Two makers of therapy consoles want a soft pneumatic rehabilitation glove to sell with their machines. It's for people after a stroke who can't open or close the right hand themselves. We'd make 5,000 a year, starting with one large size. Each digit has to be trained on its own, both ways. The fingers go from straight to 80 degrees at the base knuckle, 95 at the middle joint and 70 at the end joint, and the thumb's two outer joints to 50 and 70. Joints move at up to 30 degrees a second, and a fingertip should hold up 0.3 kg. Many of these hands stay clenched, so a therapist must be able to get it on without threading fingers through anything long. Leave as much of the palm bare as you can, put nothing scratchy on the skin, and keep it under 300 g on the hand, lead not counted.

The hand to fit measures 125, 131, 115 and 98 mm from base knuckle to tip, index to little, with fingers 25 mm apart. Wrists run from 175 to 200 mm round. The console is fixed: +110 kPa and -70 kPa, about 10 L/min, relief at 1.2 times working pressure, one outlet per digit. Its socket has five 6.1 mm bores in a row, 8 mm apart, with a sprung catch on each side, and our end must only go in one way up. It stands on a trolley, so give the lead at least a metre. When someone hits stop, the console vents everything, and the glove mustn't lock the hand.

We have a cutting and sewing room, moulding, machining, sheet metal and printing in house, and regular suppliers for castings, extrusions, rubber, springs, fasteners and pneumatic fittings.

The designer's answer:

**What the hand asks for**

There are fourteen driven joints: three in each finger and two in the thumb. The console has five lines, so the joints of one digit share their air. The hand supplies the hinges. I only have to push across each joint to close it and pull across it to open it.

The hardest load is 0.3 kg on the middle fingertip. With the finger straight, the base knuckle needs 2.94 N x 131 mm = 0.385 N m. At half curl the tip is 108 mm from the knuckle, and a load square to that line still asks for 0.32 N m.

**Pushing and pulling with the same air**

A flat bladder on the back of the finger would close it, but under vacuum it goes flat and hardly pulls. Small cylinders do both. With the line of force about 25 mm above the joint, though, 95 degrees takes 25 x 1.66 = 41 mm of stroke, and the middle finger's second link is only 37.5 mm long. A bellows pushes and pulls, bends with the joint and needs no pivots, so I put one over each joint. A single long bellows per finger would bend wherever the finger gave way first. Three short ones, each held to the link before and the link after, put the push where I want it.

The folds measure 19 mm over the crests and 13.2 mm at the roots, which gives about 191 mm² of effective area, taken to the middle of the wall. That is 0.11 x 191 = 21 N of push and 0.07 x 191 = 13 N of pull. At 25 mm, 21 N makes 0.52 N m before losses. Bending the arch costs a good part of that. I estimate a closing torque of 0.40 to 0.48 N m on a straight finger, falling to about nothing at the end of travel. At half range I rate the finger joints at 0.20 to 0.26 N m and the thumb's at 0.26 to 0.34; one direction can fall a fifth short of that.

**Bellows that survive vacuum on a clenched hand**

Pressure is the easy case. At the relief setting of 132 kPa the hoop stress at a crest is about 0.132 x 9.5 / 0.6 = 2.1 MPa, and TPU of the grades chosen below breaks at 30 MPa or more. Vacuum on a hand that won't open is the hard one, because the bent arch wants to cave in. A softer wall would leave more torque but collapse sooner. I choose TPU of 90 Shore A with a 0.6 mm wall, and 0.65 mm in the three longest kinds. The high knuckle bellows has furthest to shorten, so it gets 85 Shore A.

Blow moulding would leave the crest walls and the neck bores to the stretch of the melt, and I need both controlled. So the bellows are injection moulded on a loose core, which sizes the wall and both sealing bores. At 70,000 bellows a year that carries eight moulds. The core leaves through the wider neck: crests of 17.8 mm inside stretch a 12 mm bore by just under half. The other neck has an 8 mm bore.

I mould each finger bellows in its arch, partway along its stroke, so the folds work both ways from rest. The thumb's are moulded nearly straight. In return, the vented fingers rest half curled, and the vacuum has to overcome that spring on the way to straight.

**Holding the ends**

Each bellows end sits in a two-piece ABS bracket, nineteen in all. The base is sewn to the cloth, and the cap closes on it with two 2 x 10 screws. The split runs along the air axis, so a chain of bellows and fittings is laid in from above, and a leaking bellows comes out without unpicking a stitch. ABS moulds well at 1.2 mm walls, which keeps the weight off the hand. The finger bases are 23 mm wide, so where the middle and ring brackets stand side by side at 25 mm they clear by 2 mm.

PP fittings carry the air from one bellows to the next. A 12.6 mm bead stretches the 12 mm bore, and the bracket's 14.4 mm seat leaves 0.9 mm for a wall of about 1.14 mm. That squeeze of a fifth is the seal. A rim on the wide neck catches behind the bracket's end wall when vacuum pulls. A tab on the narrow neck lies in a keyway in the next cap and sets the plane of the arch. The two necks differ, so a bellows can't go in backwards.

**Cloth that opens for a fist**

When a bellows pushes two brackets apart, the cloth under it takes the balancing pull. A closed knitted glove would do that, but nobody can thread a clenched hand into it. I use 2 mm neoprene on the backs of the fingers, left open on the palm side, with pockets only at the fingertips. The thumb is open on that side too: a closed sleeve would be some 85 mm long, too much to draw over a thumb shut in the fist, so only its last 50 mm lie in a pocket. The part over the hand is a back and two flaps, open from end to end underneath. The therapist lays it on from the back, fingertips first.

Two hook tapes shut the flaps, and a strap runs round the web of the thumb. The flaps have a loop face, so the tapes grip wherever they land. A soft tongue spans the 16 mm opening and keeps the hooks off the skin. Inside, a patch of coated nylon with a brushed face lies under each bracket's stitches and spreads their pull.

Every panel is cut flat and laid over a last for sewing. There is a separate panel over each joint, so none has to follow a whole curled finger.

**The lead and the socket**

Five polyurethane tubes, 6 x 4 mm, run from the root brackets under the cuff, over the far side of the forearm and into one 20 mm sleeve. Coloured bands tell them apart. The lead is cut at 1.3 m and drawn short.

The ABS plug holds five turned brass nipples of 6 mm, each with a 4.5 x 1 O-ring. In a 6.1 mm bore the ring has 0.8 mm of room, again a squeeze of a fifth. The nipples float in 6.3 mm holes, so five of them can find five bores at once. At relief pressure the air pushes the plug out with 5 x 29.2 mm² x 0.132 = 19 N, which two side lugs hold. The lugs stand on one side of the row of ports, so the plug latches one way up only.

**Order of work**

Bases and patches are stitched on while the panels are open, then the pads shut the pockets. Each chain of fittings, bellows and tube is laid in, the caps go on, and the digit is leak-tested at both pressures. Bands, sleeve and plug follow.

**Check against the brief**

- Closing range: missed. I estimate that air alone takes the base knuckles to 72 degrees or more and the middle joints to 83 or more. The glove lets the hand go the rest of the way. How far air takes the end joints toward 70 degrees, and the thumb's toward 50 and 70, has still to be worked out. The finger bellows need wider crests, and higher bases to keep these off the cloth, worked out anew for range, load and vacuum together. They'll cost air and a harder pull off the core, and it must be checked that the 12 mm bore springs back from that.
- Opening to straight: to be tested. The little finger's middle joint has least in hand, about 0.03 N m. If that joint resists with more, it stays partly bent, so the resistance of clenched fingers must be measured before the new bellows are sized.
- 0.3 kg on a fingertip: missed over the full curl. A straight middle finger has 0.48 N m against 0.385, but at half curl it has 0.26 against 0.32. The index finger is worse off there, with 0.22 against 2.94 N x 104 mm = 0.306. If closing is the direction that falls a fifth short, it has only 0.176 and lacks 0.13 N m. That takes at least 130 / 25 / 0.11 = 47 mm² more area from those crests, and the end of the curl takes more, because the push runs out there.
- 30 degrees a second: to be tested for one digit, missed for all five together. The bellows hold about 0.16 L and the lead 0.08 L. A swing of 1.8 bar needs at least 0.43 L of free air, or 2.6 s of the pump's full flow, before the bellows grow. A 95 degree stroke at that speed lasts 3.2 s, so moving all five digits together is tight. With 47 mm² more area the bellows hold about 0.20 L, which makes it 0.50 L. The joints' travel adds up to 1,100 degrees, or 25 x 19.2 = 480 mm of stroke, and that growth takes about 0.11 L more, so the whole hand needs 3.7 s. To keep the speed, the console has to move the digits in two groups, and its makers must be asked whether it can.
- Each digit on its own: met, with one line each.
- Under 300 g on the hand: met on my estimate of 200 g; samples must be weighed.
- Hand and wrist: met for the hand given. The wrist strap laps 35 mm at about 190 mm girth and more than 20 mm at 200, and the flaps just about meet at 175. A smaller hand needs a smaller glove.
- Clenched hand: to be tested. The finger pockets are up to about 50 mm deep, and the thumb's is no deeper: its open side takes 35 mm off the 85 of a closed sleeve. With no cloth round the first link of the thumb or of any finger, the trial must also show that the brackets there stay on the back of the digit.
- Bare palm: met ahead of the flaps but for the thumb's pocket and strap, though the fingertips are covered and feel less. Behind that edge the flaps and tongue cover the palm, and a fitting must show how far they can be cut back.
- Skin: to be tested. The hooks are kept off it, but the brackets' stitches come through the patches; if they rub, they need a soft cover.
- Lead: met, with 1.3 m.
- Socket: five ports at 8 mm fit. The lugs' places must be compared with the catches on the socket's drawing. One way up: missed. An inverted plug can't latch, but its nipples can still enter unless the socket's mouth stops the lugs. The plug needs a key that reaches past the nipples and stops it first; the console's socket must be checked for a place that takes it one way up only.
- Stop: met. Nothing on the glove holds air, though the fingers are left in a light half curl.
- 5,000 a year: moulding and die or flat cutting suit it; the sewing is the slow part, and I haven't shown that it keeps up. There are 19 x 5,000 = 95,000 bases to sew on, besides the seams, so a glove must be timed against the sewing room's hours.

The weakest spot is vacuum on a shut hand. I estimate that the high knuckle bellows and the one on the little finger's middle joint stand about 75 kPa, and only about 65 if the wall comes out 0.05 mm thin. The console pulls 70, so the new bellows must stand more than that at their thinnest, without using up the little finger's opening torque. First samples get tried on a hand that stays closed.

The model that follows doesn't have these yet, and both hold up its release:
- the wider bellows, their wall and the higher finger bases, before any mould is cut
- the plug's key

design.py (build123d, millimetres) builds the pieces and their assembly, and ends with product, the parts list, where each made piece names the folder of its shop programs. Its other words: bodies: what moves as one, the first standing still; joins: how the copies of a body hold; joints: a tree, each at 0 in the pose drawn; cables: drawn only; order: each copy with the way it comes from, and how far; show: about six seconds of the product at work; stands: false if it is held, hung or bolted down; mounted: what a wall, door or bench holds; flexes: a piece that bends as the hinge; slings: cloth or cord fast to two bodies; yearly: how many are made in a year; spec: the ratings, loads, sizes and flows of such a product; drives: what moves each axis; tools: tool points with their payload. Part 1 of 2:

FILE: design.py
"""Soft pneumatic rehabilitation glove, right hand, worn, with the four fingers curled."""
import functools
import math
from bisect import bisect
from itertools import accumulate

from build123d import *


# The hand's frame: X toward the fingers, Y toward the thumb, Z out of the back of the hand.
# X = 0 is the seam between the black and the blue cloth. A tilt or a turn is positive toward the palm.
HAND = Pos(11, 0, 308.4) * Rot(0, 0, 180) * Rot(0, 12, 0)
DRAFT = 1

# ---- bellows
# TPU of 90 Shore A (modulus 30 MPa), injection moulded on a core; the high knuckle bellows, which has furthest to shorten, is of 85 Shore A (20 MPa).
# The folds close to a pitch of 1.7 to 1.9. Drawn down on a knuckle that stays fully bent, an arch stands 70 kPa of vacuum.
CREST_D, ROOT_D = 19, 13.2
BELLOWS_WALL, FOLD_R = 0.6, 0.3  # FOLD_R lies inside every crest and root
THICKER_WALLS = dict.fromkeys(("High knuckle bellows", "Index bellows", "Middle bellows"), 0.65)  # the longest, for the vacuum and the melt's run
TIGHTER_FOLDS = {"Index bellows": 0.2, "Little bellows": 0.25}  # in place of FOLD_R: the first has the tightest bend, the second the least room to close in
# The core sizes both necks. It leaves through the wide one, toward the wrist, which its crests stretch by less than half
WIDE_BORE, NARROW_BORE, NECK_WALL, NECK_L, NECK_MOUTH = 12, 8, 1.2, 6.5, 0.4
WIDE_NECK_D, NARROW_NECK_D = WIDE_BORE + 2 * NECK_WALL, NARROW_BORE + 2 * NECK_WALL
RIM_H, RIM_X, RIM_L = 0.5, 1.4, 1.2  # a rim on the wide neck, which catches behind the bracket's end wall
KEY_T, KEY_H, KEY_L, KEY_X = 0.8, 2, 3, 4.5  # a tab on the narrow neck: it clocks the arch in the next cap
# Number of folds, the key's turn out of the plane of the arch, then (length, turn) along the centre line.
BELLOWS = {
    "High knuckle bellows": (14, 0, ((13.3, -31), (46.5, 126), (20, -25))),
    "Low knuckle bellows": (13, 0, ((12.5, -23), (37, 110), (12.5, -40))),
    "Index bellows": (15, 0, ((12.3, -40), (43, 75), (12.3, 9))),
    "Middle bellows": (17, 0, ((13.6, -20), (54.4, 87), (13.6, -7))),
    "Ring bellows": (15, 0, ((59.4, 63),)),
    "Little bellows": (10, 0, ((47, 74),)),
    "End bellows": (12, 0, ((11.9, -16), (41.7, 94), (11.9, 10))),
    "Thumb bellows": (12, 54, ((32, 13.5),)),
}

# ---- brackets: a base and a cap, split on the axis of the bellows' necks
BRACKET_BACK, BRACKET_WALL, CAP_H, CAP_R, BASE_R = 10, 1.2, 9.3, 7.5, 1.8
FOOT_H, FOOT_R, FOOT_INSET = 0.9, 2, 0.1  # the cap flares to the width of its base
# length ahead of the screws, width of the cap, width of the base, half the screws' spacing, height of the axis over the sole, radius of the sole
BRACKETS = {
    "Root bracket": (10, 20, 23, 7.5, 9.4, 100),
    "Bracket": (10, 20, 23, 7.5, 9.8, 24),
    "Tip bracket": (6, 20, 23, 7.5, 6.9, 24),
    "Thumb bracket": (7, 27, 30, 11, 8.3, 30),
}
CRADLE_D, GROOVE_D, GROOVE_W, RIB_T = 9.5, 10.9, 2.2, 1
TUBE_SEAT_D = 5.8  # squeezes a tube's wall by a fifth behind the crest of its barb, and so takes a pull on the lead
KEYWAY_W, KEYWAY_L, KEYWAY_LEAD, KEYWAY_RIB = 1.1, 4.4, 0.4, 3.2
# A base is sewn on the open panel by a button machine: two bars of eight stitches, through the neoprene and a backing patch inside the glove.
STITCH_D, STITCH_SINK_D, STITCH_Y, STITCH_INSET = 1.4, 2.1, 4.5, 2.6
# Nylon tricot with a TPU coat, which doesn't fray, and a brushed face to the skin. It reaches 6 or more beyond every stitch hole
BACKING_T, BACKING_R = 0.5, 2
# Length, width, and the radii at which it lies inside the cloth, across and along the digit. All but the first are cupped hot
BACKINGS = {
    "Backing patch": (30, 24, 35, None),
    "Finger backing patch": (31, 28, 9.8, 65),
    "Tip backing patch": (29, 29, 9.8, 9.8),
    "Domed backing patch": (30, 28, 19, 42),
    "Nail backing patch": (26, 28, 10, 26),
}
# Each lies under the middle of its base's stitches and is turned with the base. From the root to the tip: its depth under the sole, and the cloth's roll, tilt and yaw there
BACKING_SEATS = {
    "Index": ((2.8, -5, 4, 0), (1.8, 9, -1, 5), (1.8, -16, -3, 8), (2.3, -11, -12, -5)),
    "Middle": ((2.6, -3, 5, 0), (1.4, 0, -1, 0), (1.4, 0, -1, 0), (1.9, 0, 0, 0)),
    "Ring": ((2.5, 4, 3, 0), (1.5, 0, 0, 0), (1.4, 0, 0, 0), (2, 0, 0, 0)),
    "Little": ((2.8, 3, 5, 0), (1.9, 1, 3, -2), (2.1, 0, 2, 0), (1.8, 0, 0, 0)),
    "Thumb": ((2.9, 5, 5, 0), (2.2, 0, -1, 0), (2.2, -2, 7, 0)),
}
SCREW_D, SCREW_L, SCREW_HEAD_D, SCREW_HEAD_H, SCREW_SEAT = 2, 10, 3.8, 1.66, 4.5
SCREW_CLEAR_D, SCREW_RECESS_D, PILOT_D, PILOT_L = 2.3, 4.1, 1.6, 6

# ---- fittings in the necks
FLANGE_D, FLANGE_T, SHOULDER_D, SHOULDER_X = 10.6, 2, 9.3, 3.4  # the end plug's flange lies in the groove between two ribs
WIDE_FLANGE_D, WIDE_FLANGE_X = 14, 2.3  # that of a connector or nipple lies between the front rib and the wide neck
SPIGOT_X, SPIGOT_WALL, SPIGOT_OVER = 10.8, 1.3, 0.2  # a spigot is that much larger than its neck's bore
# The bead lies under the bracket's end wall, whose seat has the neck's own diameter. It stretches the bore by 0.6, and the neck's wall is squeezed from 1.14 to 0.9.
BEAD_OVER, BEAD_X, BEAD_L = 0.6, 8.4, 1.6
BARB_SHANK_D, BARB_D, BARB_L, AIR_D = 4.2, 4.6, 8, 2.5  # for tube 6 x 4

# ---- chains: the root bracket's place, yaw, tilt and roll; each bellows with the twist of its arch
# The chains of the ring and the little finger follow the middle finger's
CHAINS = {
    "Index": ((-30, 41, 18), 24.5, -29.5, -35, (("Low knuckle bellows", -41), ("Index bellows", 27.5), ("End bellows", 7))),
    "Middle": ((-17.5, 12.5, 30), 0, -50, 0, (("High knuckle bellows", 0), ("Middle bellows", 0), ("End bellows", 0))),
    "Ring": ((-17.5, -12.5, 30), 0, -50, 0, (("High knuckle bellows", 0), ("Ring bellows", 0), ("End bellows", 0))),
    "Little": ((-23.5, -37.5, 19.3), 0, -46, 16, (("Low knuckle bellows", 0), ("Little bellows", 0), ("Little bellows", 0))),
    "Thumb": ((-25.5, 60, -32.5), 28.5, 42, -87, (("Thumb bellows", -136), ("Thumb bellows", 3))),
}

# ---- the wearer's digits: each joint as (X, Z, radius of the knuckle), and last the fingertip, which fills its pocket; under the cloth
FINGER_PITCH, FLESH_W, THUMB_W = 25, 19.2, 25
FINGER_Y = {name: (1.5 - k) * FINGER_PITCH for k, name in enumerate(("Index", "Middle", "Ring", "Little"))}
# The four metacarpals rise alike, so that the straight fingers lie side by side.
METACARPAL_L, METACARPAL_R, METACARPAL_RISE, THUMB_RISE = 24, 11, 30, 7
KNUCKLES = {
    "Index": ((24, 6, 12), (80, 0, 14), (104.5, -27, 10.5), (101.5, -54.5, 5)),
    "Middle": ((29, 21.5, 17.5), (84, -1, 13.5), (97.5, -36, 9.8), (87.2, -58.8, 9)),
    "Ring": ((28, 21.5, 17.5), (72, 3.5, 13), (80.5, -29, 9.8), (69, -51.5, 9)),
    "Little": ((19, 16, 11.5), (60, 8.5, 12), (69.3, -15, 9.3), (59.3, -35.2, 9)),
    "Thumb": ((0, 0, 11.5), (34, -0.5, 10), (63, -1, 10)),
}
# The thick of each phalanx, which carries its bracket. The index finger's first shows through the open palm.
FLESH = {
    "Index": ((47, -1.7, 17.3), (96, -7.5, 10), (105.7, -45.5, 9)),
    "Middle": ((50, 20, 15.5), (95.5, -18, 10)),
    "Ring": ((50, 20, 15.5), (80, -12, 10)),
    "Little": ((42, 14.5, 13), (67.3, -1, 10)),
}
THUMB_PLANE = Pos(8, 49.5, -59) * Rot(0, 27.5, 0) * Rot(0, 0, 15.5) * Rot(-100, 0, 0)
# The wearer's ranges. Air alone closes the base knuckles to 72 or more and the middle joints to 83 or more, and vacuum opens every one to straight.
FINGER_RANGES, THUMB_RANGES, GRASP = (80, 95, 70), (50, 70), (10, 16, 14)
TORQUES = {"Index": (0.22, 0.24, 0.22), "Middle": (0.26, 0.21, 0.21), "Ring": (0.25, 0.26, 0.21), "Little": (0.24, 0.23, 0.2), "Thumb": (0.34, 0.26)}
PEAK_TORQUES = (0.48, 0.4, 0.44)
WORKING_BAR, RELIEF, CURL_SPEED, FINGERTIP_KG = 1.1, 1.2, 30, 0.3  # the pump unit vents at RELIEF times the working pressure

# ---- cloth. Every panel is cut flat and is open; flat seams close the pockets, and the hand gives the shape.
CLOTH, SKIN_GAP = 2, 0.2
# Thread: the wide flat seam between black and blue, the narrow ones round the fingertips and the thumb, and the topstitching of cuff and strap.
THREAD_D, STITCH_PITCH, WIDE_SEAM, NARROW_SEAM, TOPSTITCH = 0.4, 2.4, 5, 1.6, 4
CUFF_SEAMS = (-27, -32)  # Z of the two rows across the cuff's near end
BACK_R, BACK_EDGE = 11.8, 14.6
# The outside of the black cloth, and beyond it the forearm: at each X, points (Y, Z) from the little finger's side over the back.
HAND_ROWS = {
    4: ((-52.8, -8), (-50.5, 10), (-39, 27), (-14, 36), (0, 37), (13, 35.5), (26, 30), (38, 22), (47.5, 10), (52.6, -14), (54, -36), (62.5, -57), (58, -76), (47, -81), (33, -64), (22, -24), (-12, -12), (-42, -19)),
    -5: ((-52.8, -10), (-50, 7), (-38, 21.3), (-14, 29.5), (0, 30), (13, 29.5), (26, 26), (38, 19.5), (47.5, 8), (52.6, -14), (53.5, -34), (59, -53), (55, -71), (44, -76.5), (30, -62), (17, -29), (-13, -18), (-42, -22)),
    -15: ((-51, -13), (-48, 2), (-36.5, 13), (-14, 17.4), (0, 17.5), (13, 17.5), (26, 18), (39, 17.7), (47, 6), (50.5, -12), (52.8, -29), (54.6, -46), (49, -63.5), (38, -71.5), (23, -61), (10, -36), (-15, -26), (-40, -27)),
    -28: ((-46, -18), (-43, -3), (-33.5, 3.5), (-14, 9.5), (0, 9.8), (13, 9.8), (25, 10.3), (35, 9.3), (43, -1), (47, -14), (47.8, -27), (46.5, -41), (41, -56), (29, -64.5), (15, -59), (2, -45), (-17, -38), (-36, -33)),
    -45: ((-39, -24), (-36, -10), (-27, -2), (-13, 2.5), (0, 3.5), (11, 3), (21, 1), (30, -3), (36, -9), (40, -17), (41, -27), (39, -38), (32, -49.5), (21, -56), (8, -56.5), (-5, -53), (-19, -48), (-32, -39)),
}
FOREARM_ROWS = {-70: (-20.5, 35, 28), -100: (-13, 35, 32), -135: (-12, 38, 36.5), -185: (-12, 42, 41.5)}  # centre, half width, half depth
FOREARM_ANGLES = (175, 150, 130, 110, 90, 73, 56, 41, 27, 12, -4, -23, -44, -66, -88, -108, -130, -156)
# The black cloth is a back with two flaps, open from end to end under the hand, so that the glove is laid on from the back, fingertips first.
# The flaps run on to the cuff's edge, so that its tab has cloth under it. Z of the flaps' seams, and Y of their free edges
WRIST_PANEL_L, FLAP_L, FLAP_SEAM, OPENING = 88, 100, -10, (-21, -5)
WRIST_PIECES = {
    "Wrist panel": {"x": (-WRIST_PANEL_L, 0), "z": (FLAP_SEAM, 300)},
    "Thumb flap": {"x": (-FLAP_L, 0), "y": (OPENING[1], 300), "z": (-300, FLAP_SEAM)},
    "Side flap": {"x": (-FLAP_L, 0), "y": (-300, OPENING[0]), "z": (-300, FLAP_SEAM)},
}
# Hook tapes that shut it: from X to X, and from Y to Y. Each is sewn to the side flap and laps 35 or more on the loop face of the thumb flap
CLOSURES, HOOK_T = {"Palm strap": ((-32, -7), (-37, 28)), "Wrist strap": ((-84, -59), (-31, 30))}, 1.5
# A tongue of soft neoprene keeps their hooks off the skin. It is sewn under the side flap, spans the opening and lies 23 or more under the thumb flap: its front X, and from Y to Y
UNDERLAP_X, UNDERLAP_Y, UNDERLAP_T = -2, (-27, 18), 1.5
PALM_ROWS = ((-4, 14, -12, 44), (6, 18, -11, 45), (15, 19, -10, 45), (22, 18, -8, 45))  # X, top, bottom, half width
# The back of each finger: (X, Z) on its crest, its tilt, and how far the cloth comes down on the thumb's side and on the other.
FINGER_BACKS = {
    "Index": ((16, 21, 3, 38.5, -2.5), (27, 20.7, 3, 44.5, 0.5), (37, 19.5, 3, 45.5, 4.5), (49, 18, 3, 32, 12.5), (59, 17.5, 0, 25.5, 16.5), (71, 19, 3, 23, 20), (85, 17, 18, 21, 20), (97, 10.5, 40, 20, 20), (106.3, 0.8, 52, 18.5, 18), (113, -9.5, 64, 16.5, 16), (117.3, -25, 82, 14.5, 14)),
    "Middle": ((17, 40, -6, 22, 4), (31, 42, 0, 25, 7), (44, 41.3, 12, 25, 12), (53.5, 38.3, 20, 24, 17), (63, 34.5, 26, 22, 20), (80, 23.5, 38, 20, 20), (96, 9, 50, 19, 19), (106.3, -6.5, 70, 17, 17), (109, -17, 80, 16, 16), (110, -26.5, 86, 15, 15)),
    "Ring": ((17, 40, -6, 4, 15), (31, 42, 0, 7, 17), (44, 41.3, 12, 12, 19), (53.5, 38.3, 20, 17, 20), (63, 34, 30, 20, 20), (76, 23.5, 46, 19, 19), (87, 9.5, 62, 18, 18), (91.3, -1.5, 78, 17, 17), (92.7, -11, 83, 16, 16), (93.6, -21, 88, 15, 15)),
    "Little": ((17, 29.5, -4, 3, 34), (31, 30.5, 0, 5, 30), (45, 29.9, 3, 10, 25), (55, 28.8, 12, 15, 22), (67, 22.5, 40, 18, 19), (76.5, 11, 66, 17, 17), (79.8, 1.7, 76, 16, 16), (81.6, -9, 86, 15, 15)),
}
# X of the seam under the second bracket, Z of the mouth of the fingertip pocket, and X of the side seam between the pocket's back and its pad.
FINGER_SEAMS = {"Index": (45, -20, 106), "Middle": (50, -18, 98), "Ring": (50, -13, 80), "Little": (43, -2, 72)}
# Fingertip pockets: (X, Z) on the back and on the pad; then the depth of the round end.
POCKETS = {
    "Index": ((((114.3, -13), (84, -15)), ((117.5, -26), (88, -26)), ((118.7, -38), (92.3, -37)), ((118.3, -48), (93.7, -43)), ((111.6, -55.4), (94, -48))), 12),
    "Middle": ((((107.7, -11), (73, -12)), ((109.7, -22), (78.5, -21)), ((110.2, -33), (83, -32)), ((108.5, -45), (83, -42)), ((104.5, -54.5), (80.5, -48)), ((97.9, -63.4), (76.6, -54.3))), 11.5),
    "Ring": ((((92, -6), (60, -7)), ((93.3, -16), (64.5, -16)), ((93.5, -27), (67.5, -25)), ((91.5, -38), (66, -33)), ((87, -47.5), (62.5, -40)), ((79.5, -56.4), (58.5, -46.7))), 11.5),
    "Little": ((((79, 4), (51, 4)), ((81, -8), (55.5, -7)), ((80, -20), (56.5, -15.5)), ((76, -32), (54, -23)), ((68.8, -41.7), (49.8, -28.7))), 11.5),
}
POCKET_FULLNESS, OVAL_POINTS = 2.3, 28
# The thumb: (X, Z) on its upper and its lower edge, then Y of its middle and half its thickness.
THUMB_ROWS = (((-5, -31), (-5, -76.5), 44.5, 14.5), ((4, -36), (4, -81), 47.5, 15), ((18, -43), (13, -84), 52, 14.5), ((34, -49.5), (23, -88.5), 56.5, 14), ((50, -57.5), (35, -93), 61, 13.5), ((62, -66), (47, -98), 63.7, 13), ((70, -73.5), (55, -101.5), 65.3, 13))
THUMB_DOME, THUMB_SEAM, THUMB_SIDE_SEAMS = 14, 24, (52, 61)  # X of the seam between back and pocket, and Y of their side edges
THUMB_MOUTH = (28, 60)  # the pocket's mouth is square to the thumb: the thumb's tilt, and how far along that slope the pad begins

# ---- strap: from the heel of the thumb, round the web, to a hook patch on the black panel
STRAP = Plane((25, 54.6, -30), (math.cos(math.radians(26)), 0, -math.sin(math.radians(26))), (0, -1, 0)).location
STRAP_W, STRAP_R, STRAP_WRAP, STRAP_SIDE_L, STRAP_KINK, STRAP_KINK_R, WEB_L = 30, 10.5, 170, 35, 14, 10, 40
STRAP_END = ((0, -12), (12, -8.5), (35, -3.5), (35, 11), (12, 11), (0, 13.5))
STRAP_PALM = ((0, -15), (13.8, -33.4), (23.2, -14.6), (0, 15))  # its end is butt-sewn to the black panel
PATCH_L, PATCH_W, PATCH_T, PATCH_R, PATCH_X, PATCH_Y = 18, 12, 1, 3, 22, 3
TAG, TAG_L, TAG_W, TAG_T, TAG_R = Pos(-82, 20, -49.8) * Rot(-12, 0, 0) * Rot(0, 28, 0), 13, 10, 0.5, 1

# ---- cuff, in its own frame: at each X, points (Y, Z) of its outside from the far side over the top
CUFF = Pos(-40, 0, -10) * Rot(0, 0, 7) * Rot(0, 5, 0)
CUFF_W, CUFF_OPEN, TAB_INSET = 55, -38, 2.5
TAB_TILT, TAB_TOP = 29, -8  # the tab is sewn on the cuff's near end and laps 55 or more on its far side
CUFF_ROWS = {
    3: ((-51.5, -5), (-52.5, 19), (-44, 36), (-20, 42), (2, 42.5), (29, 41), (49, 26.5), (55.5, 0), (53, -22), (42, -40), (22, -48), (-2, -45.5), (-26, -38), (-42, -26)),
    -16: ((-45, -7), (-45, 15), (-37, 33), (-19, 40), (2, 40.5), (26, 36), (43, 22), (51.5, 0), (49, -21), (38, -39), (20, -45), (-2, -45), (-24, -39.3), (-38, -27)),
    -34: ((-37, -7), (-38, 14), (-31, 32), (-16, 38.5), (3, 40), (23, 35.5), (39, 22), (46, 1), (44, -19), (35, -36), (19, -41.5), (0, -42), (-19.3, -38.5), (-31.3, -26)),
    -41: ((-34, -5), (-35, 16), (-29, 34), (-15, 43), (4, 44.5), (23, 38), (37, 23), (44.5, 2), (43, -18), (34, -34), (19, -41), (1, -41.5), (-17, -37.5), (-29, -24)),
    -59: ((-30, -3), (-31, 18), (-26, 36), (-13, 45.5), (5, 47.5), (23, 40), (36, 24), (44.5, 4), (43, -16), (34, -32), (20, -42), (3, -42.5), (-14.5, -37), (-26.5, -22)),
}

# ---- air lead: five tubes 6 x 4 run under the cuff, over the far side of the arm and into a sleeve
TUBE_D, TUBE_BORE, BAND_D, BAND_L = 6, 4, 6.6, 16
# Each tube's way from its root bracket. The last two points are the ends of the straight that carries its band.
LANES = {
    "Thumb": ((-45, 47.5, -13.5), (-60, 35.5, 0), (-78.5, 22.5, 14), (-94.5, 11.5, 22), (-120, -8.5, 26), (-145.5, -31.5, 14), (-162, -43, -14), (-164, -45, -48), (-147, -44, -86), (-139, -44, -101)),
    "Index": ((-52.5, 29, 8.5), (-66.5, 20, 12), (-81.5, 12, 21), (-94.5, 5.5, 28), (-114, -8.5, 34), (-131.5, -29.5, 23.5), (-139, -45.5, -8), (-138, -49.5, -50), (-131, -49, -89), (-128.5, -49.5, -106)),
    "Middle": ((-39.5, 11, 12.5), (-57.5, 7.5, 13.5), (-77.5, 3.5, 24), (-94.5, -2, 34), (-113, -14.5, 40.5), (-130, -35, 29.5), (-131, -46.5, -6), (-131.5, -45.5, -49.5), (-132, -41, -89), (-128.5, -40, -106)),
    "Ring": ((-39.5, -11, 12), (-57, -8.5, 12.5), (-77, -6, 20), (-94.5, -9, 28), (-110, -19, 32), (-123, -36.5, 22), (-125, -49.5, -7.5), (-128, -51.5, -50), (-124, -50.5, -87), (-121.5, -51, -104)),
    "Little": ((-44, -33.5, 3), (-60.5, -24.5, 7), (-77.5, -18, 14.5), (-94.5, -18.5, 20), (-107.5, -25, 19.5), (-120, -36, 8), (-127.5, -41, -13.5), (-130.5, -36.5, -50), (-125.5, -41.5, -88), (-122.5, -44, -105)),
}
BAND_COLOURS = {"Thumb": "#0f4f9a", "Index": "white", "Middle": "#d8304c", "Ring": "#3c9a6e", "Little": "#e6c040"}
# The sleeve's mouth, with X along it. The lead is 1.3 m long and is drawn as one short bend
HOSE = Pos(-124, -46, -124) * Rot(0, 81, 0)
HOSE_D, HOSE_BORE, HOSE_R, HOSE_TURN = 20, 17, 370, 24
BUNDLE_R, BUNDLE_TURN = 5.3, {"Thumb": -72, "Index": -144, "Middle": 0, "Ring": 144, "Little": 72}

# ---- plug: X toward the pump unit, Y along the row of ports; two halves that part on Z = 0
PLUG_L, PLUG_W, PLUG_NECK_W, PLUG_H, PLUG_WALL, PLUG_EDGE_R = 60, 55, 38, 12.4, 1.8, 4
PLUG_NECK_L, PLUG_FRONT_L, PLUG_CORNER_R, HOSE_GRIP, HOSE_SEAT_D = 12, 18, 6, 8, 18.6
PORT_PITCH, PORT_HOLE_D, COMB_X, COMB_T = 8, 6.3, 50.3, 1.2
PLUG_SCREWS, BOSS_D, PILOT_RING_D, PILOT_RING_H = ((7, 14.6), (51, 23.2)), 6.4, 4, 1.5
LUG_X, LUG_L, LUG_LAND, LUG_T, LUG_H = 43.5, 7.5, 2, 1.5, 7
PORT_D, PORT_L, COLLAR_D, COLLAR_T, COLLAR_GAP = 6, 9, 7.6, 1.5, 2.2  # for a socket with five bores 6.1
SEAL_BORE, SEAL_CORD, SEAL_X, SEAL_GROOVE_W = 4.5, 1, 5.5, 1.3  # ORING 4.5x1


# ======== helpers
def curve(points, knots, places):
    """Points at places on a smooth curve that passes through the given points at their knots."""
    steps = [b - a for a, b in zip(knots, knots[1:])]
    rates = [(b - a) / h for a, b, h in zip(points, points[1:], steps)]
    slopes = [rates[0], *((p * k + q * h) / (h + k) for p, q, h, k in zip(rates, rates[1:], steps, steps[1:])), rates[-1]]
    out = []
    for s in places:
        k = min(bisect(knots, s), len(steps)) - 1
        t, h = (s - knots[k]) / steps[k], steps[k]
        out.append(points[k] * ((1 + 2 * t) * (1 - t) ** 2) + slopes[k] * (h * t * (1 - t) ** 2) + points[k + 1] * (t * t * (3 - 2 * t)) + slopes[k + 1] * (h * t * t * (t - 1)))
    return out


def spaced(points, count):
    """Evenly spaced points on the curve through the given ones."""
    knots = [0, *accumulate((b - a).length for a, b in zip(points, points[1:]))]
    return curve(points, knots, [knots[-1] * k / (count - 1) for k in range(count)])


def loop(x, points, times=3):
    """A closed ring across X through points (Y, Z)."""
    ring = [Vector(x, *p) for p in (points[-1], *points, *points[:2])]
    return curve(ring, range(len(ring)), [1 + k / times for k in range(len(points) * times)])


def net(rings, step):
    """Rings at even steps on a smooth surface through the given ones: a loft through uneven sections bulges."""
    knots = [0, *accumulate(sum((q - p).length for p, q in zip(a, b)) / len(a) for a, b in zip(rings, rings[1:]))]
    count = round(knots[-1] / step)
    return [list(ring) for ring in zip(*(curve(line, knots, [knots[-1] * k / count for k in range(count + 1)]) for line in zip(*rings)))]


def centre(points):
    return sum(points, Vector()) / len(points)


def sunk(rings, depth, closed=True):
    """The same surface, depth further in. Its first and last ring stay flat."""
    n, m = len(rings), len(rings[0])

    def normal(i, j):
        across = rings[i][(j + 1) % m] - rings[i][j - 1] if closed else rings[i][min(j + 1, m - 1)] - rings[i][max(j - 1, 0)]
        return (rings[min(i + 1, n - 1)][j] - rings[max(i - 1, 0)][j]).cross(across).normalized()

    inward = depth * math.copysign(1, normal(1, m // 2).dot(centre(rings[1]) - rings[1][m // 2]))
    out = [[p + normal(i, j) * inward for j, p in enumerate(ring)] for i, ring in enumerate(rings)]
    for i in (0, -1):
        square = (rings[i][m // 3] - rings[i][0]).cross(rings[i][2 * m // 3] - rings[i][0]).normalized()
        middle = centre(out[i] if closed else rings[i])
        out[i] = [p - square * (p - middle).dot(square) for p in out[i]]
    return out


def spline(points):
    return Edge.make_spline(points, parameters=list(range(len(points))))


def body(rings):
    """A smooth solid through closed rings."""
    half = len(rings[0]) // 2
    return Solid.make_loft([Wire([spline(ring[: half + 1]), spline(ring[half:] + ring[:1])]) for ring in rings])


def sheet(outer, inner):
    """A smooth sheet between two sets of open rings."""
    return Solid.make_loft([Wire([spline(a), Edge.make_line(a[-1], b[-1]), spline(b[::-1]), Edge.make_line(b[0], a[0])]) for a, b in zip(outer, inner)])


def block(x=(-300, 300), y=(-300, 300), z=(-300, 300)):
    return Solid.make_box(x[1] - x[0], y[1] - y[0], z[1] - z[0], Plane((x[0], y[0], z[0])))


def oval(top, bottom, y, half, size=1.0, count=OVAL_POINTS):
    """A full oval from top to bottom (X, Z), half wide on each side of y."""
    a, b = Vector(top[0], y, top[1]), Vector(bottom[0], y, bottom[1])
    ring = []
    for k in range(count):
        c, s = math.cos(2 * math.pi * k / count), math.sin(2 * math.pi * k / count)
        full = (abs(c) ** POCKET_FULLNESS + abs(s) ** POCKET_FULLNESS) ** (-1 / POCKET_FULLNESS)
        ring.append((a + b) / 2 + ((a - b) * (c / 2) + Vector(0, s * half, 0)) * (full * size))
    return ring


def domed(rows, depth):
    """Ovals for rows (top, bottom, y, half), closed beyond the last by a dome of that depth."""
    top, bottom = rows[-1][:2]
    ahead = Vector(top[1] - bottom[1], 0, bottom[0] - top[0]).normalized() * depth
    dome = [[p + ahead * math.sin(math.radians(a)) for p in oval(*rows[-1], math.cos(math.radians(a)))] for a in (25, 45, 62, 74, 83)]
    return net([oval(*row) for row in rows] + dome, 3)


# ======== the surfaces of the cloth
@functools.cache
def hand_rings():
    forearm = {x: [(w * math.cos(math.radians(a)), z + h * math.sin(math.radians(a))) for a in FOREARM_ANGLES] for x, (z, w, h) in FOREARM_ROWS.items()}
    return net([loop(x, points) for x, points in (HAND_ROWS | forearm).items()], 6)


def wrist_rings():
    return [ring for ring in hand_rings() if ring[0].X > -FLAP_L - 14]


def arch(y, x, z, tilt, near, far):
    """The cloth across the back of a finger: a round crest, and flanks that run out past both cut edges."""
    place = Plane((x, y, z), (0, 1, 0), (math.cos(math.radians(tilt)), 0, -math.sin(math.radians(tilt))))
    ends = []
    for side, drop in ((-1, far), (1, near)):
        angle = side * (math.atan2(BACK_EDGE, BACK_R - drop) - math.acos(BACK_R / math.hypot(BACK_EDGE, BACK_R - drop)))
        touch, edge = Vector(BACK_R * math.sin(angle), BACK_R * (math.cos(angle) - 1)), Vector(side * BACK_EDGE, -drop)
        flank = edge - touch + (edge - touch).normalized() * 5
        ends.append((angle, [touch + flank * (k / 5) for k in range(1, 6)]))
    (a, left), (b, right) = ends
    crest = [Vector(BACK_R * math.sin(t), BACK_R * (math.cos(t) - 1)) for t in (a + (b - a) * k / 10 for k in range(11))]
    return spaced([place.from_local_coords(p) for p in left[::-1] + crest + right], 23)


@functools.cache
def back_rings(finger):
    """The back of a finger, from its share of the back of the hand to past the mouth of its pocket."""
    y, start = FINGER_Y[finger], []
    for ring in hand_rings()[2::-1]:
        over = spaced(ring[: len(ring) // 2 + 3], 200)
        start.append(spaced([p for p in over if abs(p.Y - y) < BACK_EDGE + 3 and p.Z > -20], 23))
    return net(start + [arch(y, *row) for row in FINGER_BACKS[finger]], 4)


@functools.cache
def finger_back(finger):
    return sheet(back_rings(finger), sunk(back_rings(finger), CLOTH, False))


def pocket_rings(finger):
    rows, dome = POCKETS[finger]
    return domed([(back, pad, FINGER_Y[finger], BACK_R) for back, pad in rows], dome)


def thumb_rings():
    return domed(THUMB_ROWS, THUMB_DOME)


def cuff_rings():
    return net([loop(x, points) for x, points in CUFF_ROWS.items()], 4)


# ======== cloth
def panel(rings, trim, thickness=CLOTH):
    """The cloth under a surface, between its seams."""
    with BuildPart() as cloth:
        add(body(rings).intersect(trim))
        add(body(sunk(rings, thickness)), mode=Mode.SUBTRACT)
    return cloth.part


def make_wrist_panel(kind):
    return panel(wrist_rings(), block(**WRIST_PIECES[kind]))


def underlap_trim(room=0.0):
    return block((-FLAP_L - room, UNDERLAP_X + room), (UNDERLAP_Y[0] - room, UNDERLAP_Y[1] + room), (-300, FLAP_SEAM))


def make_underlap():
    return panel(sunk(wrist_rings(), CLOTH), underlap_trim(), UNDERLAP_T)


def make_closure(kind):
    return panel(sunk(wrist_rings(), -HOOK_T), block(*CLOSURES[kind], (-300, FLAP_SEAM)), HOOK_T)


def make_knuckle_panel(finger):
    y = FINGER_Y[finger]
    with BuildPart() as cloth:
        add(finger_back(finger))
        add(block(x=(0, FINGER_SEAMS[finger][0]), y=(y - FINGER_PITCH / 2, y + FINGER_PITCH / 2)), mode=Mode.INTERSECT)
    return cloth.part


def make_finger_back(finger):
    """Open on the palm's side, where the finger shows."""
    y, (seam, mouth, _) = FINGER_Y[finger], FINGER_SEAMS[finger]
    with BuildPart() as cloth:
        add(finger_back(finger))
        add(block(x=(seam, 300), y=(y - FINGER_PITCH / 2, y + FINGER_PITCH / 2), z=(mouth, 300)), mode=Mode.INTERSECT)
    return cloth.part


def beside(seam, side):
    return (seam, 300) if side == "back" else (-300, seam)


def make_pocket(finger, side):
    """The back of a fingertip's pocket, or the pad that shuts it. The far fingers' pads have a dart in their round ends"""
    _, mouth, seam = FINGER_SEAMS[finger]
    return panel(pocket_rings(finger), block(x=beside(seam, side), z=(-300, mouth)))


def make_thumb_back():
    """Open on the palm's side, like the fingers' backs."""
    return panel(thumb_rings(), block((0, THUMB_SEAM), beside(THUMB_SIDE_SEAMS[0], "back")))


def make_thumb_pocket(side):
    return panel(thumb_rings(), block((THUMB_SEAM, 300), beside(THUMB_SIDE_SEAMS[1], side)))


def make_thumb_pad():
    """It shuts the pocket from the mouth to the tip only."""
    with BuildPart() as pad:
        add(make_thumb_pocket("pad"))
        add(Rot(0, THUMB_MOUTH[0], 0) * block(x=(THUMB_MOUTH[1], 300)), mode=Mode.INTERSECT)
    return pad.part


def make_cuff():
    """Sewn down at its far end only, and open under the wrist, where the tab closes it. It stands off on top, over the tubes."""
    return panel(cuff_rings(), block(x=(-CUFF_W, 0), z=(CUFF_OPEN, 300)))


def make_cuff_tab():
    """Hook tape, drawn under the wrist and pressed on the cuff's far side"""
    return panel(sunk(cuff_rings(), -HOOK_T), Rot(-TAB_TILT, 0, 0) * block(x=(TAB_INSET - CUFF_W, -TAB_INSET), z=(-300, TAB_TOP)), HOOK_T)


def rolled(radius, angle):
    """Where the strap's outer face goes on after a roll of that inner radius."""
    return Pos(0, 0, radius + CLOTH) * Rot(0, -angle, 0) * Pos(0, 0, -radius - CLOTH)


STRAP_KINK_AT = Pos(-STRAP_SIDE_L, 0, 0) * Rot(0, 0, 180)
STRAP_END_AT = STRAP_KINK_AT * rolled(STRAP_KINK_R, STRAP_KINK)


def make_strap():
    low, high = STRAP_END[0][1], STRAP_END[-1][1]
    with BuildPart() as strap:
        with BuildSketch():
            Polygon((0, -STRAP_W / 2), (0, STRAP_W / 2), (-STRAP_SIDE_L, -low), (-STRAP_SIDE_L, -high), align=None)
        extrude(amount=CLOTH)
        for at, radius, angle, (y0, y1), outline in ((Location(), STRAP_R, STRAP_WRAP, (-STRAP_W / 2, STRAP_W / 2), STRAP_PALM), (STRAP_KINK_AT, STRAP_KINK_R, STRAP_KINK, (low, high), STRAP_END)):
            section = Face(Wire.make_polygon([(0, y0, 0), (0, y1, 0), (0, y1, CLOTH), (0, y0, CLOTH)]))
            revolve(at * section, Axis((0, 0, radius + CLOTH), (0, -1, 0)).located(at), angle)
            with BuildSketch(Plane(at * rolled(radius, angle))):
                Polygon(*outline, align=None)
            extrude(amount=CLOTH)
    return strap.part


PATCH_AT = STRAP * STRAP_END_AT * Pos(PATCH_X, PATCH_Y, CLOTH)


def make_hook_patch():
    with BuildPart() as patch:
        with BuildSketch():
            RectangleRounded(PATCH_L, PATCH_W, PATCH_R)
        extrude(amount=PATCH_T)
    return patch.part


def make_size_tag():
    with BuildPart() as tag:
        with BuildSketch():
            with Locations((TAG_L / 2, 0)):
                RectangleRounded(TAG_L, TAG_W, TAG_R)
        extrude(amount=TAG_T)
    return tag.part


# ======== bellows
def along(kind, s):
    """The frame on a bellows' centre line, s from the face of its first bracket."""
    place = Location()
    for length, turn in BELLOWS[kind][2]:
        run = min(max(s, 0), length)
        half, radius = turn * run / length / 2, length / math.radians(turn)
        place, s = place * Rot(0, half, 0) * Pos(2 * radius * math.sin(math.radians(half)), 0, 0) * Rot(0, half, 0), s - run
    return place * Pos(s, 0, 0)


def bellows_length(kind):
    return sum(length for length, _ in BELLOWS[kind][2])


def bellows_wall(kind):
    return THICKER_WALLS.get(kind, BELLOWS_WALL)


def fold_r(kind):
    return TIGHTER_FOLDS.get(kind, FOLD_R)


def fold_pitch(kind):
    return (bellows_length(kind) - 2 * fold_r(kind)) / BELLOWS[kind][0]


def neck_profile(bore, wall, past):
    """(distance from the bracket's face, radius) along the outside of a neck, or with wall along its bore and on past its mouth."""
    inner, outer = bore / 2, bore / 2 + NECK_WALL
    if wall:
        return [(0, inner), (NECK_L - NECK_MOUTH, inner), (NECK_L + 0.1, inner + NECK_MOUTH + 0.1), (NECK_L + past, inner + NECK_MOUTH + 0.1)]
    rim = [(RIM_X - 0.1, outer), (RIM_X, outer + RIM_H), (RIM_X + RIM_L, outer + RIM_H), (RIM_X + RIM_L + 2 * RIM_H, outer)]
    return [(0, outer), *(rim if bore == WIDE_BORE else ()), (NECK_L, outer)]


def meridian(kind, side, wall, past):
    """The outer skin, or with wall the inner one, where it crosses the plane of the arch: runs of points, each a straight or a radius."""
    length, count, inner = bellows_length(kind), BELLOWS[kind][0], fold_r(kind)
    rear, front = (neck_profile(bore, wall, past) for bore in (WIDE_BORE, NARROW_BORE))

    def at(s, radius):
        return (along(kind, s) * Pos(0, 0, side * radius)).position

    def out(angle):
        return Vector(-math.sin(angle), 0, math.cos(angle)) * side

    def straights(points):
        return [list(pair) for pair in zip(points, points[1:])]

    # The centre of each radius, and the radius: positive over a crest, negative in a root.
    root, outer = inner + wall, inner + bellows_wall(kind)
    folds = [(inner + k * fold_pitch(kind) / 2, *((CREST_D / 2 - outer, outer - wall) if k % 2 else (ROOT_D / 2 + inner, -root))) for k in range(1, 2 * count)]
    turns = [(at(s, r), radius) for s, r, radius in ((0, rear[0][1] + root, -root), *folds, (length, front[0][1] + root, -root))]
    slopes = [math.atan2(b.Z - a.Z, b.X - a.X) + side * math.asin((q - p) / (b - a).length) for (a, p), (b, q) in zip(turns, turns[1:])]
    slopes = list(accumulate([0, *slopes, -math.radians(sum(turn for _, turn in BELLOWS[kind][2]))], lambda a, b: a + math.remainder(b - a, math.tau)))
    radii = [[c + out(a + (b - a) * k / 4) * radius for k in range(5)] for (c, radius), a, b in zip(turns, slopes, slopes[1:])]
    flanks = [run for a, b in zip(radii, radii[1:]) for run in ([a[-1], b[0]], b)]
    return [*straights([at(-s, r) for s, r in rear[::-1]]), radii[0], *flanks, *straights([at(length + s, r) for s, r in front])]


@functools.cache
def bellows_form(kind, wall=0.0, past=1.0):
    """The outside of a bellows, or with wall the room in it, which runs that far past both necks."""
    runs = [[Wire.make_circle((a - b).length / 2, Plane((a + b) / 2, a - b, (a - b).cross(Vector(0, -1, 0)))) for a, b in zip(*pair)] for pair in zip(meridian(kind, 1, wall, past), meridian(kind, -1, wall, past))]
    return Solid(Shell([Face(runs[0][0]), *(face for run in runs for face in Shell.make_loft(run).faces()), Face(runs[-1][-1])])).fix()


def bellows_key(kind):
    with BuildPart() as key:
        with BuildSketch(Plane(along(kind, bellows_length(kind) + KEY_X) * Rot(BELLOWS[kind][1], 0, 0) * Rot(90, 0, 0))):
            with Locations((0, (NARROW_NECK_D + KEY_H - NECK_WALL / 2) / 2)):
                RectangleRounded(KEY_L, KEY_H + NECK_WALL / 2, 0.15)
        extrude(amount=KEY_T / 2, both=True)
    return key.part


def make_bellows(kind):
    with BuildPart() as bellows:
        add([bellows_form(kind), bellows_key(kind)])
        add(bellows_form(kind, bellows_wall(kind)), mode=Mode.SUBTRACT)
    return bellows.part


# ======== brackets
def cap_form(kind, wall=0.0):
    """The cap's outside, or with wall the room under its roof."""
    front, width = BRACKETS[kind][:2]
    with BuildPart() as form:
        with BuildSketch(Plane.YZ) as section:
            Trapezoid(width - 2 * wall, CAP_H - wall, 90 - DRAFT, align=(Align.CENTER, Align.MIN))
            fillet(section.vertices().group_by(Axis.Y)[-1], CAP_R - wall)
        extrude(amount=BRACKET_BACK + 1, both=True)
        with BuildSketch(Plane.XZ):
            with Locations(((front - BRACKET_BACK) / 2, 0)):
                Trapezoid(front + BRACKET_BACK - 2 * wall, CAP_H + 1, 90 - DRAFT, align=(Align.CENTER, Align.MIN))
        extrude(amount=width, both=True, mode=Mode.INTERSECT)
    return form.part


def cap_outside(kind):
    front, _, width = BRACKETS[kind][:3]
    with BuildPart() as cap:
        with BuildSketch():
            with Locations(((front - BRACKET_BACK) / 2, 0)):
                RectangleRounded(front + BRACKET_BACK - 2 * FOOT_INSET, width - 2 * FOOT_INSET, BASE_R)
        extrude(amount=FOOT_H + FOOT_R, taper=DRAFT)
        with BuildSketch(Plane.YZ):
            with Locations((0, FOOT_H + FOOT_R)):
                with GridLocations(BRACKETS[kind][1] + 2 * FOOT_R - 0.3, 0, 2, 1):
                    Circle(FOOT_R)
        extrude(amount=2 * BRACKET_BACK, both=True, mode=Mode.SUBTRACT)
        add(cap_form(kind))
        with BuildSketch(Plane.XY.offset(SCREW_SEAT)):
            with GridLocations(0, 2 * BRACKETS[kind][3], 1, 2):
                Circle(SCREW_RECESS_D / 2)
        extrude(amount=CAP_H, taper=-DRAFT, mode=Mode.SUBTRACT)
    return cap.part


def cradle(kind):
    """The seats of the fitting's shoulders and flange, and of the necks. A root bracket grips the tube behind, and a tip bracket is shut in front."""
    middle, end = SHOULDER_X + 0.1, BRACKET_BACK + 1
    seats = [(CRADLE_D, -middle, middle), (TUBE_SEAT_D if kind == "Root bracket" else NARROW_NECK_D, -end, -middle)]
    seats.append((WIDE_NECK_D, WIDE_FLANGE_X - 0.1, end) if BRACKETS[kind][0] == BRACKET_BACK else (GROOVE_D, -GROOVE_W / 2, GROOVE_W / 2))
    return [Solid.make_cylinder(diameter / 2, x1 - x0, Plane.YZ.offset(x0)) for diameter, x0, x1 in seats]


def make_cap(kind):
    """The rib over the narrow neck has the keyway."""
    _, width, _, screw_y = BRACKETS[kind][:4]
    boss, keyed = SCREW_RECESS_D / 2 + BRACKET_WALL, kind != "Root bracket"
    with BuildPart() as cores:
        with BuildSketch():
            Rectangle(2 * BRACKET_BACK + 4, width + 4)
            Rectangle(GROOVE_W + 2 * RIB_T, width + 4, mode=Mode.SUBTRACT)
            if keyed:
                Rectangle(2 * BRACKET_BACK, KEYWAY_RIB, align=(Align.MAX, Align.CENTER), mode=Mode.SUBTRACT)
            Rectangle(GROOVE_W, 2 * (screw_y - boss))
            with GridLocations(0, 2 * (screw_y + boss), 1, 2):
                RectangleRounded(2 * boss, 4 * boss, 1, mode=Mode.SUBTRACT)
        extrude(amount=CAP_H, taper=DRAFT / 2)
        add(cap_form(kind, BRACKET_WALL), mode=Mode.INTERSECT)
    with BuildPart() as cap:
        add(cap_outside(kind))
        add([core for core in cores.solids() if core.bounding_box().size.X > 1], mode=Mode.SUBTRACT)
        add(cradle(kind), mode=Mode.SUBTRACT)
        with GridLocations(0, 2 * screw_y, 1, 2):
            Cylinder(SCREW_CLEAR_D / 2, 2 * CAP_H, mode=Mode.SUBTRACT)
        if keyed:
            seat, half = NARROW_NECK_D / 2, KEYWAY_W / 2
            flank = [(half + KEYWAY_LEAD, 0), (half + KEYWAY_LEAD, seat - KEYWAY_LEAD), (half, seat + KEYWAY_LEAD), (half - 0.05, CAP_H - BRACKET_WALL)]
            with BuildSketch(Plane.YZ.offset(KEY_X - BRACKET_BACK)):
                Polygon(*flank, *((-y, z) for y, z in flank[::-1]), align=None)
            extrude(amount=KEYWAY_L / 2, both=True, mode=Mode.SUBTRACT)
    return cap.part


def base_form(kind, wall=0.0):
    """The base's outside, hollowed below to sit on the digit; or with wall the room over its floor."""
    front, _, width, _, height, sole = BRACKETS[kind]
    with BuildPart() as form:
        with BuildSketch():
            with Locations(((front - BRACKET_BACK) / 2, 0)):
                RectangleRounded(front + BRACKET_BACK - 2 * wall, width - 2 * wall, BASE_R - wall)
        extrude(amount=-2 * height, taper=DRAFT)
        with BuildSketch(Plane.YZ):
            with Locations((0, -height - sole)):
                Circle(sole + wall)
        extrude(amount=2 * BRACKET_BACK, both=True, mode=Mode.SUBTRACT)
    return form.part


def make_base(kind):
    front, _, width, screw_y, height, sole = BRACKETS[kind]
    floor = math.sqrt((sole + BRACKET_WALL) ** 2 - STITCH_Y**2) - sole - height
    with BuildPart() as cores:
        with BuildSketch():
            Rectangle(2 * BRACKET_BACK + 4, width + 4)
            Rectangle(GROOVE_W + 2 * RIB_T, width + 4, mode=Mode.SUBTRACT)
            Rectangle(GROOVE_W, 2 * (screw_y - SCREW_D))
        extrude(amount=-2 * height, taper=DRAFT / 2)
        add(base_form(kind, BRACKET_WALL), mode=Mode.INTERSECT)
    with BuildPart() as base:
        add(base_form(kind))
        add(cores.part, mode=Mode.SUBTRACT)
        add(cradle(kind), mode=Mode.SUBTRACT)
        with BuildSketch():
            with GridLocations(0, 2 * screw_y, 1, 2):
                Circle(PILOT_D / 2 + 0.05)
        extrude(amount=-max(PILOT_L, height - BRACKET_WALL), taper=DRAFT * 0.6, mode=Mode.SUBTRACT)
        with Locations([(x, y, floor + 0.3) for x in (STITCH_INSET - BRACKET_BACK, front - STITCH_INSET) for y in (-STITCH_Y, STITCH_Y)]):
            CounterSinkHole(STITCH_D / 2, STITCH_SINK_D / 2, 2 * BRACKET_WALL, 50)
    return base.part


def backing_last(kind, sunk_by=0.0):
    """The form that a cupped patch lies in, or that much further in: a ball, or a whole ring."""
    _, _, across, lengthwise = BACKINGS[kind]
    radius = across - sunk_by
    return Pos(0, 0, -lengthwise) * (Solid.make_sphere(radius) if lengthwise == across else Rot(90, 0, -90) * Solid.make_torus(lengthwise - across, radius))


def make_backing(kind):
    """With the middle of the face that lies on the cloth at the origin."""
    length, width, across, cupped = BACKINGS[kind]
    half = width / 2 / (across - BACKING_T / 2)
    with BuildPart() as backing:
        if cupped:
            add(backing_last(kind))
            add(backing_last(kind, BACKING_T), mode=Mode.SUBTRACT)
            add(block(z=(across * (math.cos(half) - 1), 300)), mode=Mode.INTERSECT)
        else:
            axis = Axis((0, 0, -across), (1, 0, 0))
            with BuildSketch(Plane.XZ, mode=Mode.PRIVATE) as section:
                Rectangle(length + 1, BACKING_T, align=(Align.CENTER, Align.MAX))
            revolve(section.sketch.rotate(axis, -math.degrees(half)).face(), axis, 2 * math.degrees(half))
        with BuildSketch():
            RectangleRounded(length, 2 * across * math.sin(half) + 0.2, BACKING_R)
        extrude(amount=across, both=True, mode=Mode.INTERSECT)
    return backing.part


def make_screw():
    """TAPPING 2x10, with a cross recess."""
    with BuildPart() as screw:
        with BuildSketch(Plane.XZ):
            Polygon((0, -SCREW_L), (0.2, -SCREW_L), (SCREW_D / 2, 1.6 - SCREW_L), (SCREW_D / 2, 0), (SCREW_HEAD_D / 2, 0), (SCREW_HEAD_D / 2, 0.95), (1.3, SCREW_HEAD_H), (0, SCREW_HEAD_H), align=None)
        revolve(axis=Axis.Z)
        with Locations((0, 0, SCREW_HEAD_H)):
            Box(2, 0.5, 1.6, mode=Mode.SUBTRACT)
            Box(0.5, 2, 1.6, mode=Mode.SUBTRACT)
    return screw.part


# ======== fittings, along Z; +Z points toward the fingertip
def spigot(bore):
    """For a neck of that bore, from the shoulder to the tip."""
    shank, bead = (bore + SPIGOT_OVER) / 2, (bore + BEAD_OVER) / 2
    return [(bead, SHOULDER_X), (shank + 0.05, SHOULDER_X + 0.8), (shank, BEAD_X - 0.4), (bead, BEAD_X), (bead - 0.02, BEAD_X + BEAD_L), (shank - 0.3, SPIGOT_X)]


SHOULDER = [(SHOULDER_D / 2 - 0.05, SHOULDER_X)]
FLANGE = [(FLANGE_D / 2, FLANGE_T / 2), (SHOULDER_D / 2, FLANGE_T / 2), *SHOULDER]
WIDE_END = [(SHOULDER_D / 2, WIDE_FLANGE_X), (WIDE_FLANGE_D / 2, WIDE_FLANGE_X), (WIDE_FLANGE_D / 2, SHOULDER_X), *spigot(WIDE_BORE)]
WIDE_AIR_R, NARROW_AIR_R = ((bore + SPIGOT_OVER) / 2 - SPIGOT_WALL for bore in (WIDE_BORE, NARROW_BORE))
WIDE_AIR = [(WIDE_AIR_R + 0.1, SPIGOT_X), (WIDE_AIR_R, SHOULDER_X + 0.2), (NARROW_AIR_R + 0.3, SHOULDER_X + 0.2)]
BARB = [(BARB_D / 2, 0), (BARB_SHANK_D / 2, 1), (BARB_SHANK_D / 2, BARB_L - 4.4), (BARB_D / 2, BARB_L - 4), (BARB_SHANK_D / 2 - 0.1, BARB_L)]


def flipped(profile):
    return [(r, -z) for r, z in profile[::-1]]


# outside from -Z to +Z, then the bore back again
FITTINGS = {
    "Connector": (flipped(SHOULDER + spigot(NARROW_BORE)) + WIDE_END, [*WIDE_AIR, (NARROW_AIR_R, -SPIGOT_X)]),
    "Inlet nipple": (flipped(SHOULDER + [(r, SHOULDER_X + z) for r, z in BARB]) + WIDE_END, [*WIDE_AIR, (NARROW_AIR_R + 0.2, -2), (AIR_D / 2 + 0.1, -2), (AIR_D / 2, -SHOULDER_X - BARB_L)]),
    "End plug": (flipped(FLANGE + spigot(NARROW_BORE)) + FLANGE, [(NARROW_AIR_R, SHOULDER_X), (NARROW_AIR_R - 0.15, 1.4 - SPIGOT_X), (0, 1.4 - SPIGOT_X), (0, -SPIGOT_X)]),
}

def turned(profile):
    with BuildPart() as part:
        with BuildSketch(Plane.XZ):
            Polygon(*profile, align=None)
        revolve(axis=Axis.Z)
    return part.part


def make_fitting(kind):
    outside, bore = FITTINGS[kind]
    return turned(outside + bore)


# ======== air lead
def hose_at(turn):
    """The frame on the sleeve's centre line, after that turn."""
    return Pos(0, 0, -HOSE_R) * Rot(0, turn, 0) * Pos(0, 0, HOSE_R)


PLUG = HOSE * hose_at(HOSE_TURN) * Rot(90, 0, 0) * Pos(-HOSE_GRIP, 0, 0)
PORT_Y = {digit: (k - 2) * PORT_PITCH for k, digit in enumerate(LANES)}


def port_place(digit):
    return PLUG * Pos(PLUG_L - PLUG_WALL / 2, PORT_Y[digit], 0) * Rot(0, 90, 0)


def band_place(digit):
    a, b = (Vector(p) for p in LANES[digit][-2:])
    return Plane((a + b) / 2, z_dir=b - a).location


def two_arcs(a, way_a, b, way_b):
    """Two tangent bends from a to b."""
    chord, both, gap = b - a, way_a + way_b, 2 - 2 * way_a.dot(way_b)
    leg = chord.length**2 / (chord.dot(both) + math.sqrt(chord.dot(both) ** 2 + gap * chord.length**2))
    middle = (a + b + (way_a - way_b) * leg) / 2
    return [Edge.make_tangent_arc(a, way_a, middle), Edge.make_tangent_arc(middle, b - a - both * leg, b)]


def tube_path(digit):
    """From the inlet nipple, along its lane, through the sleeve to its port."""

    def on(place, x=0.0):
        return (place * Pos(x, 0, 0)).position

    root, (*lane, a, b) = chain(digit)[0][0], (Vector(p) for p in LANES[digit])
    start, free = on(root, -SHOULDER_X), on(root, -SHOULDER_X - BARB_L - 1)
    sleeve = [HOSE * hose_at(turn) * Rot(BUNDLE_TURN[digit], 0, 0) * Pos(0, BUNDLE_R, 0) for turn in (0, HOSE_TURN / 2, HOSE_TURN)]
    port = port_place(digit) * Rot(0, -90, 0) * Pos(-COLLAR_GAP / 2 - COLLAR_T, 0, 0)
    ahead, barb = on(port, 1) - on(port), on(port, -BARB_L - 1)
    guide = Edge.make_spline([free, *lane, a], [(free - start).normalized(), (b - a).normalized()], scale=False)
    marks = [(p, guide.tangent_at(p)) for p in (free, *lane, a)]
    return Wire([
        Edge.make_line(start, free),
        *(arc for here, there in zip(marks, marks[1:]) for arc in two_arcs(*here, *there)),
        Edge.make_line(a, b),
        *two_arcs(b, (b - a).normalized(), on(sleeve[0]), on(HOSE, 1) - on(HOSE)),
        Edge.make_three_point_arc(*map(on, sleeve)),
        *two_arcs(on(sleeve[2]), ahead, barb, ahead),
        Edge.make_line(barb, on(port)),
    ])


def make_tube(digit):
    path = tube_path(digit)
    with BuildPart() as tube:
        with BuildSketch(Plane(path @ 0, z_dir=path % 0)):
            Circle(TUBE_D / 2)
            Circle(TUBE_BORE / 2, mode=Mode.SUBTRACT)
        sweep(path=path, clean=False)
    return tube.part


def make_band():
    with BuildPart() as band:
        Cylinder(BAND_D / 2, BAND_L)
        Cylinder(TUBE_D / 2, BAND_L, mode=Mode.SUBTRACT)
    return band.part


def make_hose_sleeve():
    with BuildPart() as hose:
        with BuildSketch(Plane.YZ):
            Circle(HOSE_D / 2)
            Circle(HOSE_BORE / 2, mode=Mode.SUBTRACT)
        revolve(axis=Axis((0, 0, -HOSE_R), (0, 1, 0)), revolution_arc=HOSE_TURN)
    return hose.part


# ======== plug
PLUG_SCREW_AT = [(x, side * y) for x, y in PLUG_SCREWS for side in (-1, 1)]


def plug_form(side, wall=0.0):
    """The outside of the half on that side of the parting, or with wall the room in it."""
    half = [(0, PLUG_NECK_W / 2), (PLUG_NECK_L, PLUG_NECK_W / 2), (PLUG_L - PLUG_FRONT_L, PLUG_W / 2), (PLUG_L, PLUG_W / 2)]
    with BuildPart() as form:
        with BuildSketch() as plan:
            Polygon(*((x, -y) for x, y in half), *half[::-1], align=None)
            fillet(plan.vertices().filter_by(lambda v: v.X < PLUG_L - 1), PLUG_CORNER_R)
            fillet(plan.vertices().group_by(Axis.X)[-1], PLUG_EDGE_R + 0.5)
            if wall:
                offset(amount=-wall)
        extrude(amount=side * (PLUG_H - wall), taper=DRAFT)
        fillet(form.edges().group_by(Axis.Z)[-(side > 0)], PLUG_EDGE_R - wall)
    return form.part


def plug_room(side):
    """The room in a half, less its four bosses and the comb between the front two."""
    with BuildPart() as room:
        add(plug_form(side, PLUG_WALL))
        with BuildSketch():
            with Locations(PLUG_SCREW_AT):
                Circle(BOSS_D / 2)
        extrude(amount=side * PLUG_H, taper=-DRAFT, mode=Mode.SUBTRACT)
        with BuildSketch():
            with Locations((COMB_X, 0)):
                Rectangle(COMB_T, 2 * PLUG_SCREWS[1][1])
        extrude(amount=side * PLUG_H, taper=-DRAFT / 2, mode=Mode.SUBTRACT)
    return room.part


def plug_openings():
    """The seat that squeezes the sleeve's wall by nearly half, the holes in which the five nipples float, and the comb's notches that grip the tubes."""
    holes = [(PORT_HOLE_D, PLUG_L - PLUG_WALL / 2), (TUBE_SEAT_D, COMB_X)]
    ports = [Solid.make_cylinder(diameter / 2, 2 * PLUG_WALL, Plane((x - PLUG_WALL, y, 0), z_dir=(1, 0, 0))) for diameter, x in holes for y in PORT_Y.values()]
    return [Solid.make_cylinder(HOSE_SEAT_D / 2, 3 * PLUG_WALL, Plane.YZ.offset(-PLUG_WALL)), *ports]


def plug_cover_outside():
    with BuildPart() as cover:
        add(plug_form(1))
        with BuildSketch(Plane.XY.offset(SCREW_SEAT)):
            with Locations(PLUG_SCREW_AT):
                Circle(SCREW_RECESS_D / 2)
        extrude(amount=PLUG_H, taper=-DRAFT, mode=Mode.SUBTRACT)
    return cover.part


def make_plug_cover():
    with BuildPart() as cover:
        add(plug_cover_outside())
        add([plug_room(1), *plug_openings()], mode=Mode.SUBTRACT)
        for diameter, depth in ((SCREW_CLEAR_D + 0.1, SCREW_SEAT), (PILOT_RING_D + 0.2, PILOT_RING_H + 0.2)):
            with BuildSketch():
                with Locations(PLUG_SCREW_AT):
                    Circle(diameter / 2)
            extrude(amount=depth, taper=DRAFT, mode=Mode.SUBTRACT)
    return cover.part


def plug_shell_outside():
    """With two lugs that lead in at 15 degrees and have square backs for the catch of the pump unit's socket. They stand to one side of the row, which keys the plug."""
    y = PLUG_W / 2
    lug = [(LUG_X, y - 1), (LUG_X + LUG_L, y - 1), (LUG_X + LUG_L, y), (LUG_X + LUG_LAND, y + LUG_T), (LUG_X, y + LUG_T)]
    with BuildPart() as shell:
        add(plug_form(-1))
        with BuildSketch():
            Polygon(*lug, align=None)
            mirror(about=Plane.XZ)
        extrude(amount=-LUG_H, taper=DRAFT)
    return shell.part


def make_plug_shell():
    with BuildPart() as shell:
        add(plug_shell_outside())
        add([plug_room(-1), *plug_openings()], mode=Mode.SUBTRACT)
        with Locations(PLUG_SCREW_AT):
            Cone(PILOT_RING_D / 2, PILOT_RING_D / 2 - 0.1, PILOT_RING_H, align=(Align.CENTER, Align.CENTER, Align.MIN))
        with BuildSketch(Plane.XY.offset(PILOT_RING_H)):
            with Locations(PLUG_SCREW_AT):
                Circle(PILOT_D / 2 + 0.05)
        extrude(amount=PLUG_WALL - PLUG_H, taper=DRAFT * 0.6, mode=Mode.SUBTRACT)
    return shell.part


def port_nipple_profile():
    """From the barb to the tip. The plug's front wall lies between the collars."""
    collar, tip = COLLAR_GAP / 2 + COLLAR_T, COLLAR_GAP / 2 + COLLAR_T + PORT_L
    ring = [(PORT_D / 2, COLLAR_GAP / 2), (COLLAR_D / 2, COLLAR_GAP / 2), (COLLAR_D / 2, collar)]
    a, b = collar + SEAL_X - SEAL_GROOVE_W / 2, collar + SEAL_X + SEAL_GROOVE_W / 2
    spigot = [(PORT_D / 2, collar), (PORT_D / 2, a), (SEAL_BORE / 2, a), (SEAL_BORE / 2, b), (PORT_D / 2, b), (PORT_D / 2, tip - 0.6), (PORT_D / 2 - 0.6, tip)]
    return flipped(ring + [(r, collar + z) for r, z in BARB]) + ring + spigot


def make_port_nipple():
    outside = port_nipple_profile()
    return turned(outside + [(AIR_D / 2, outside[-1][1]), (AIR_D / 2, outside[0][1])])
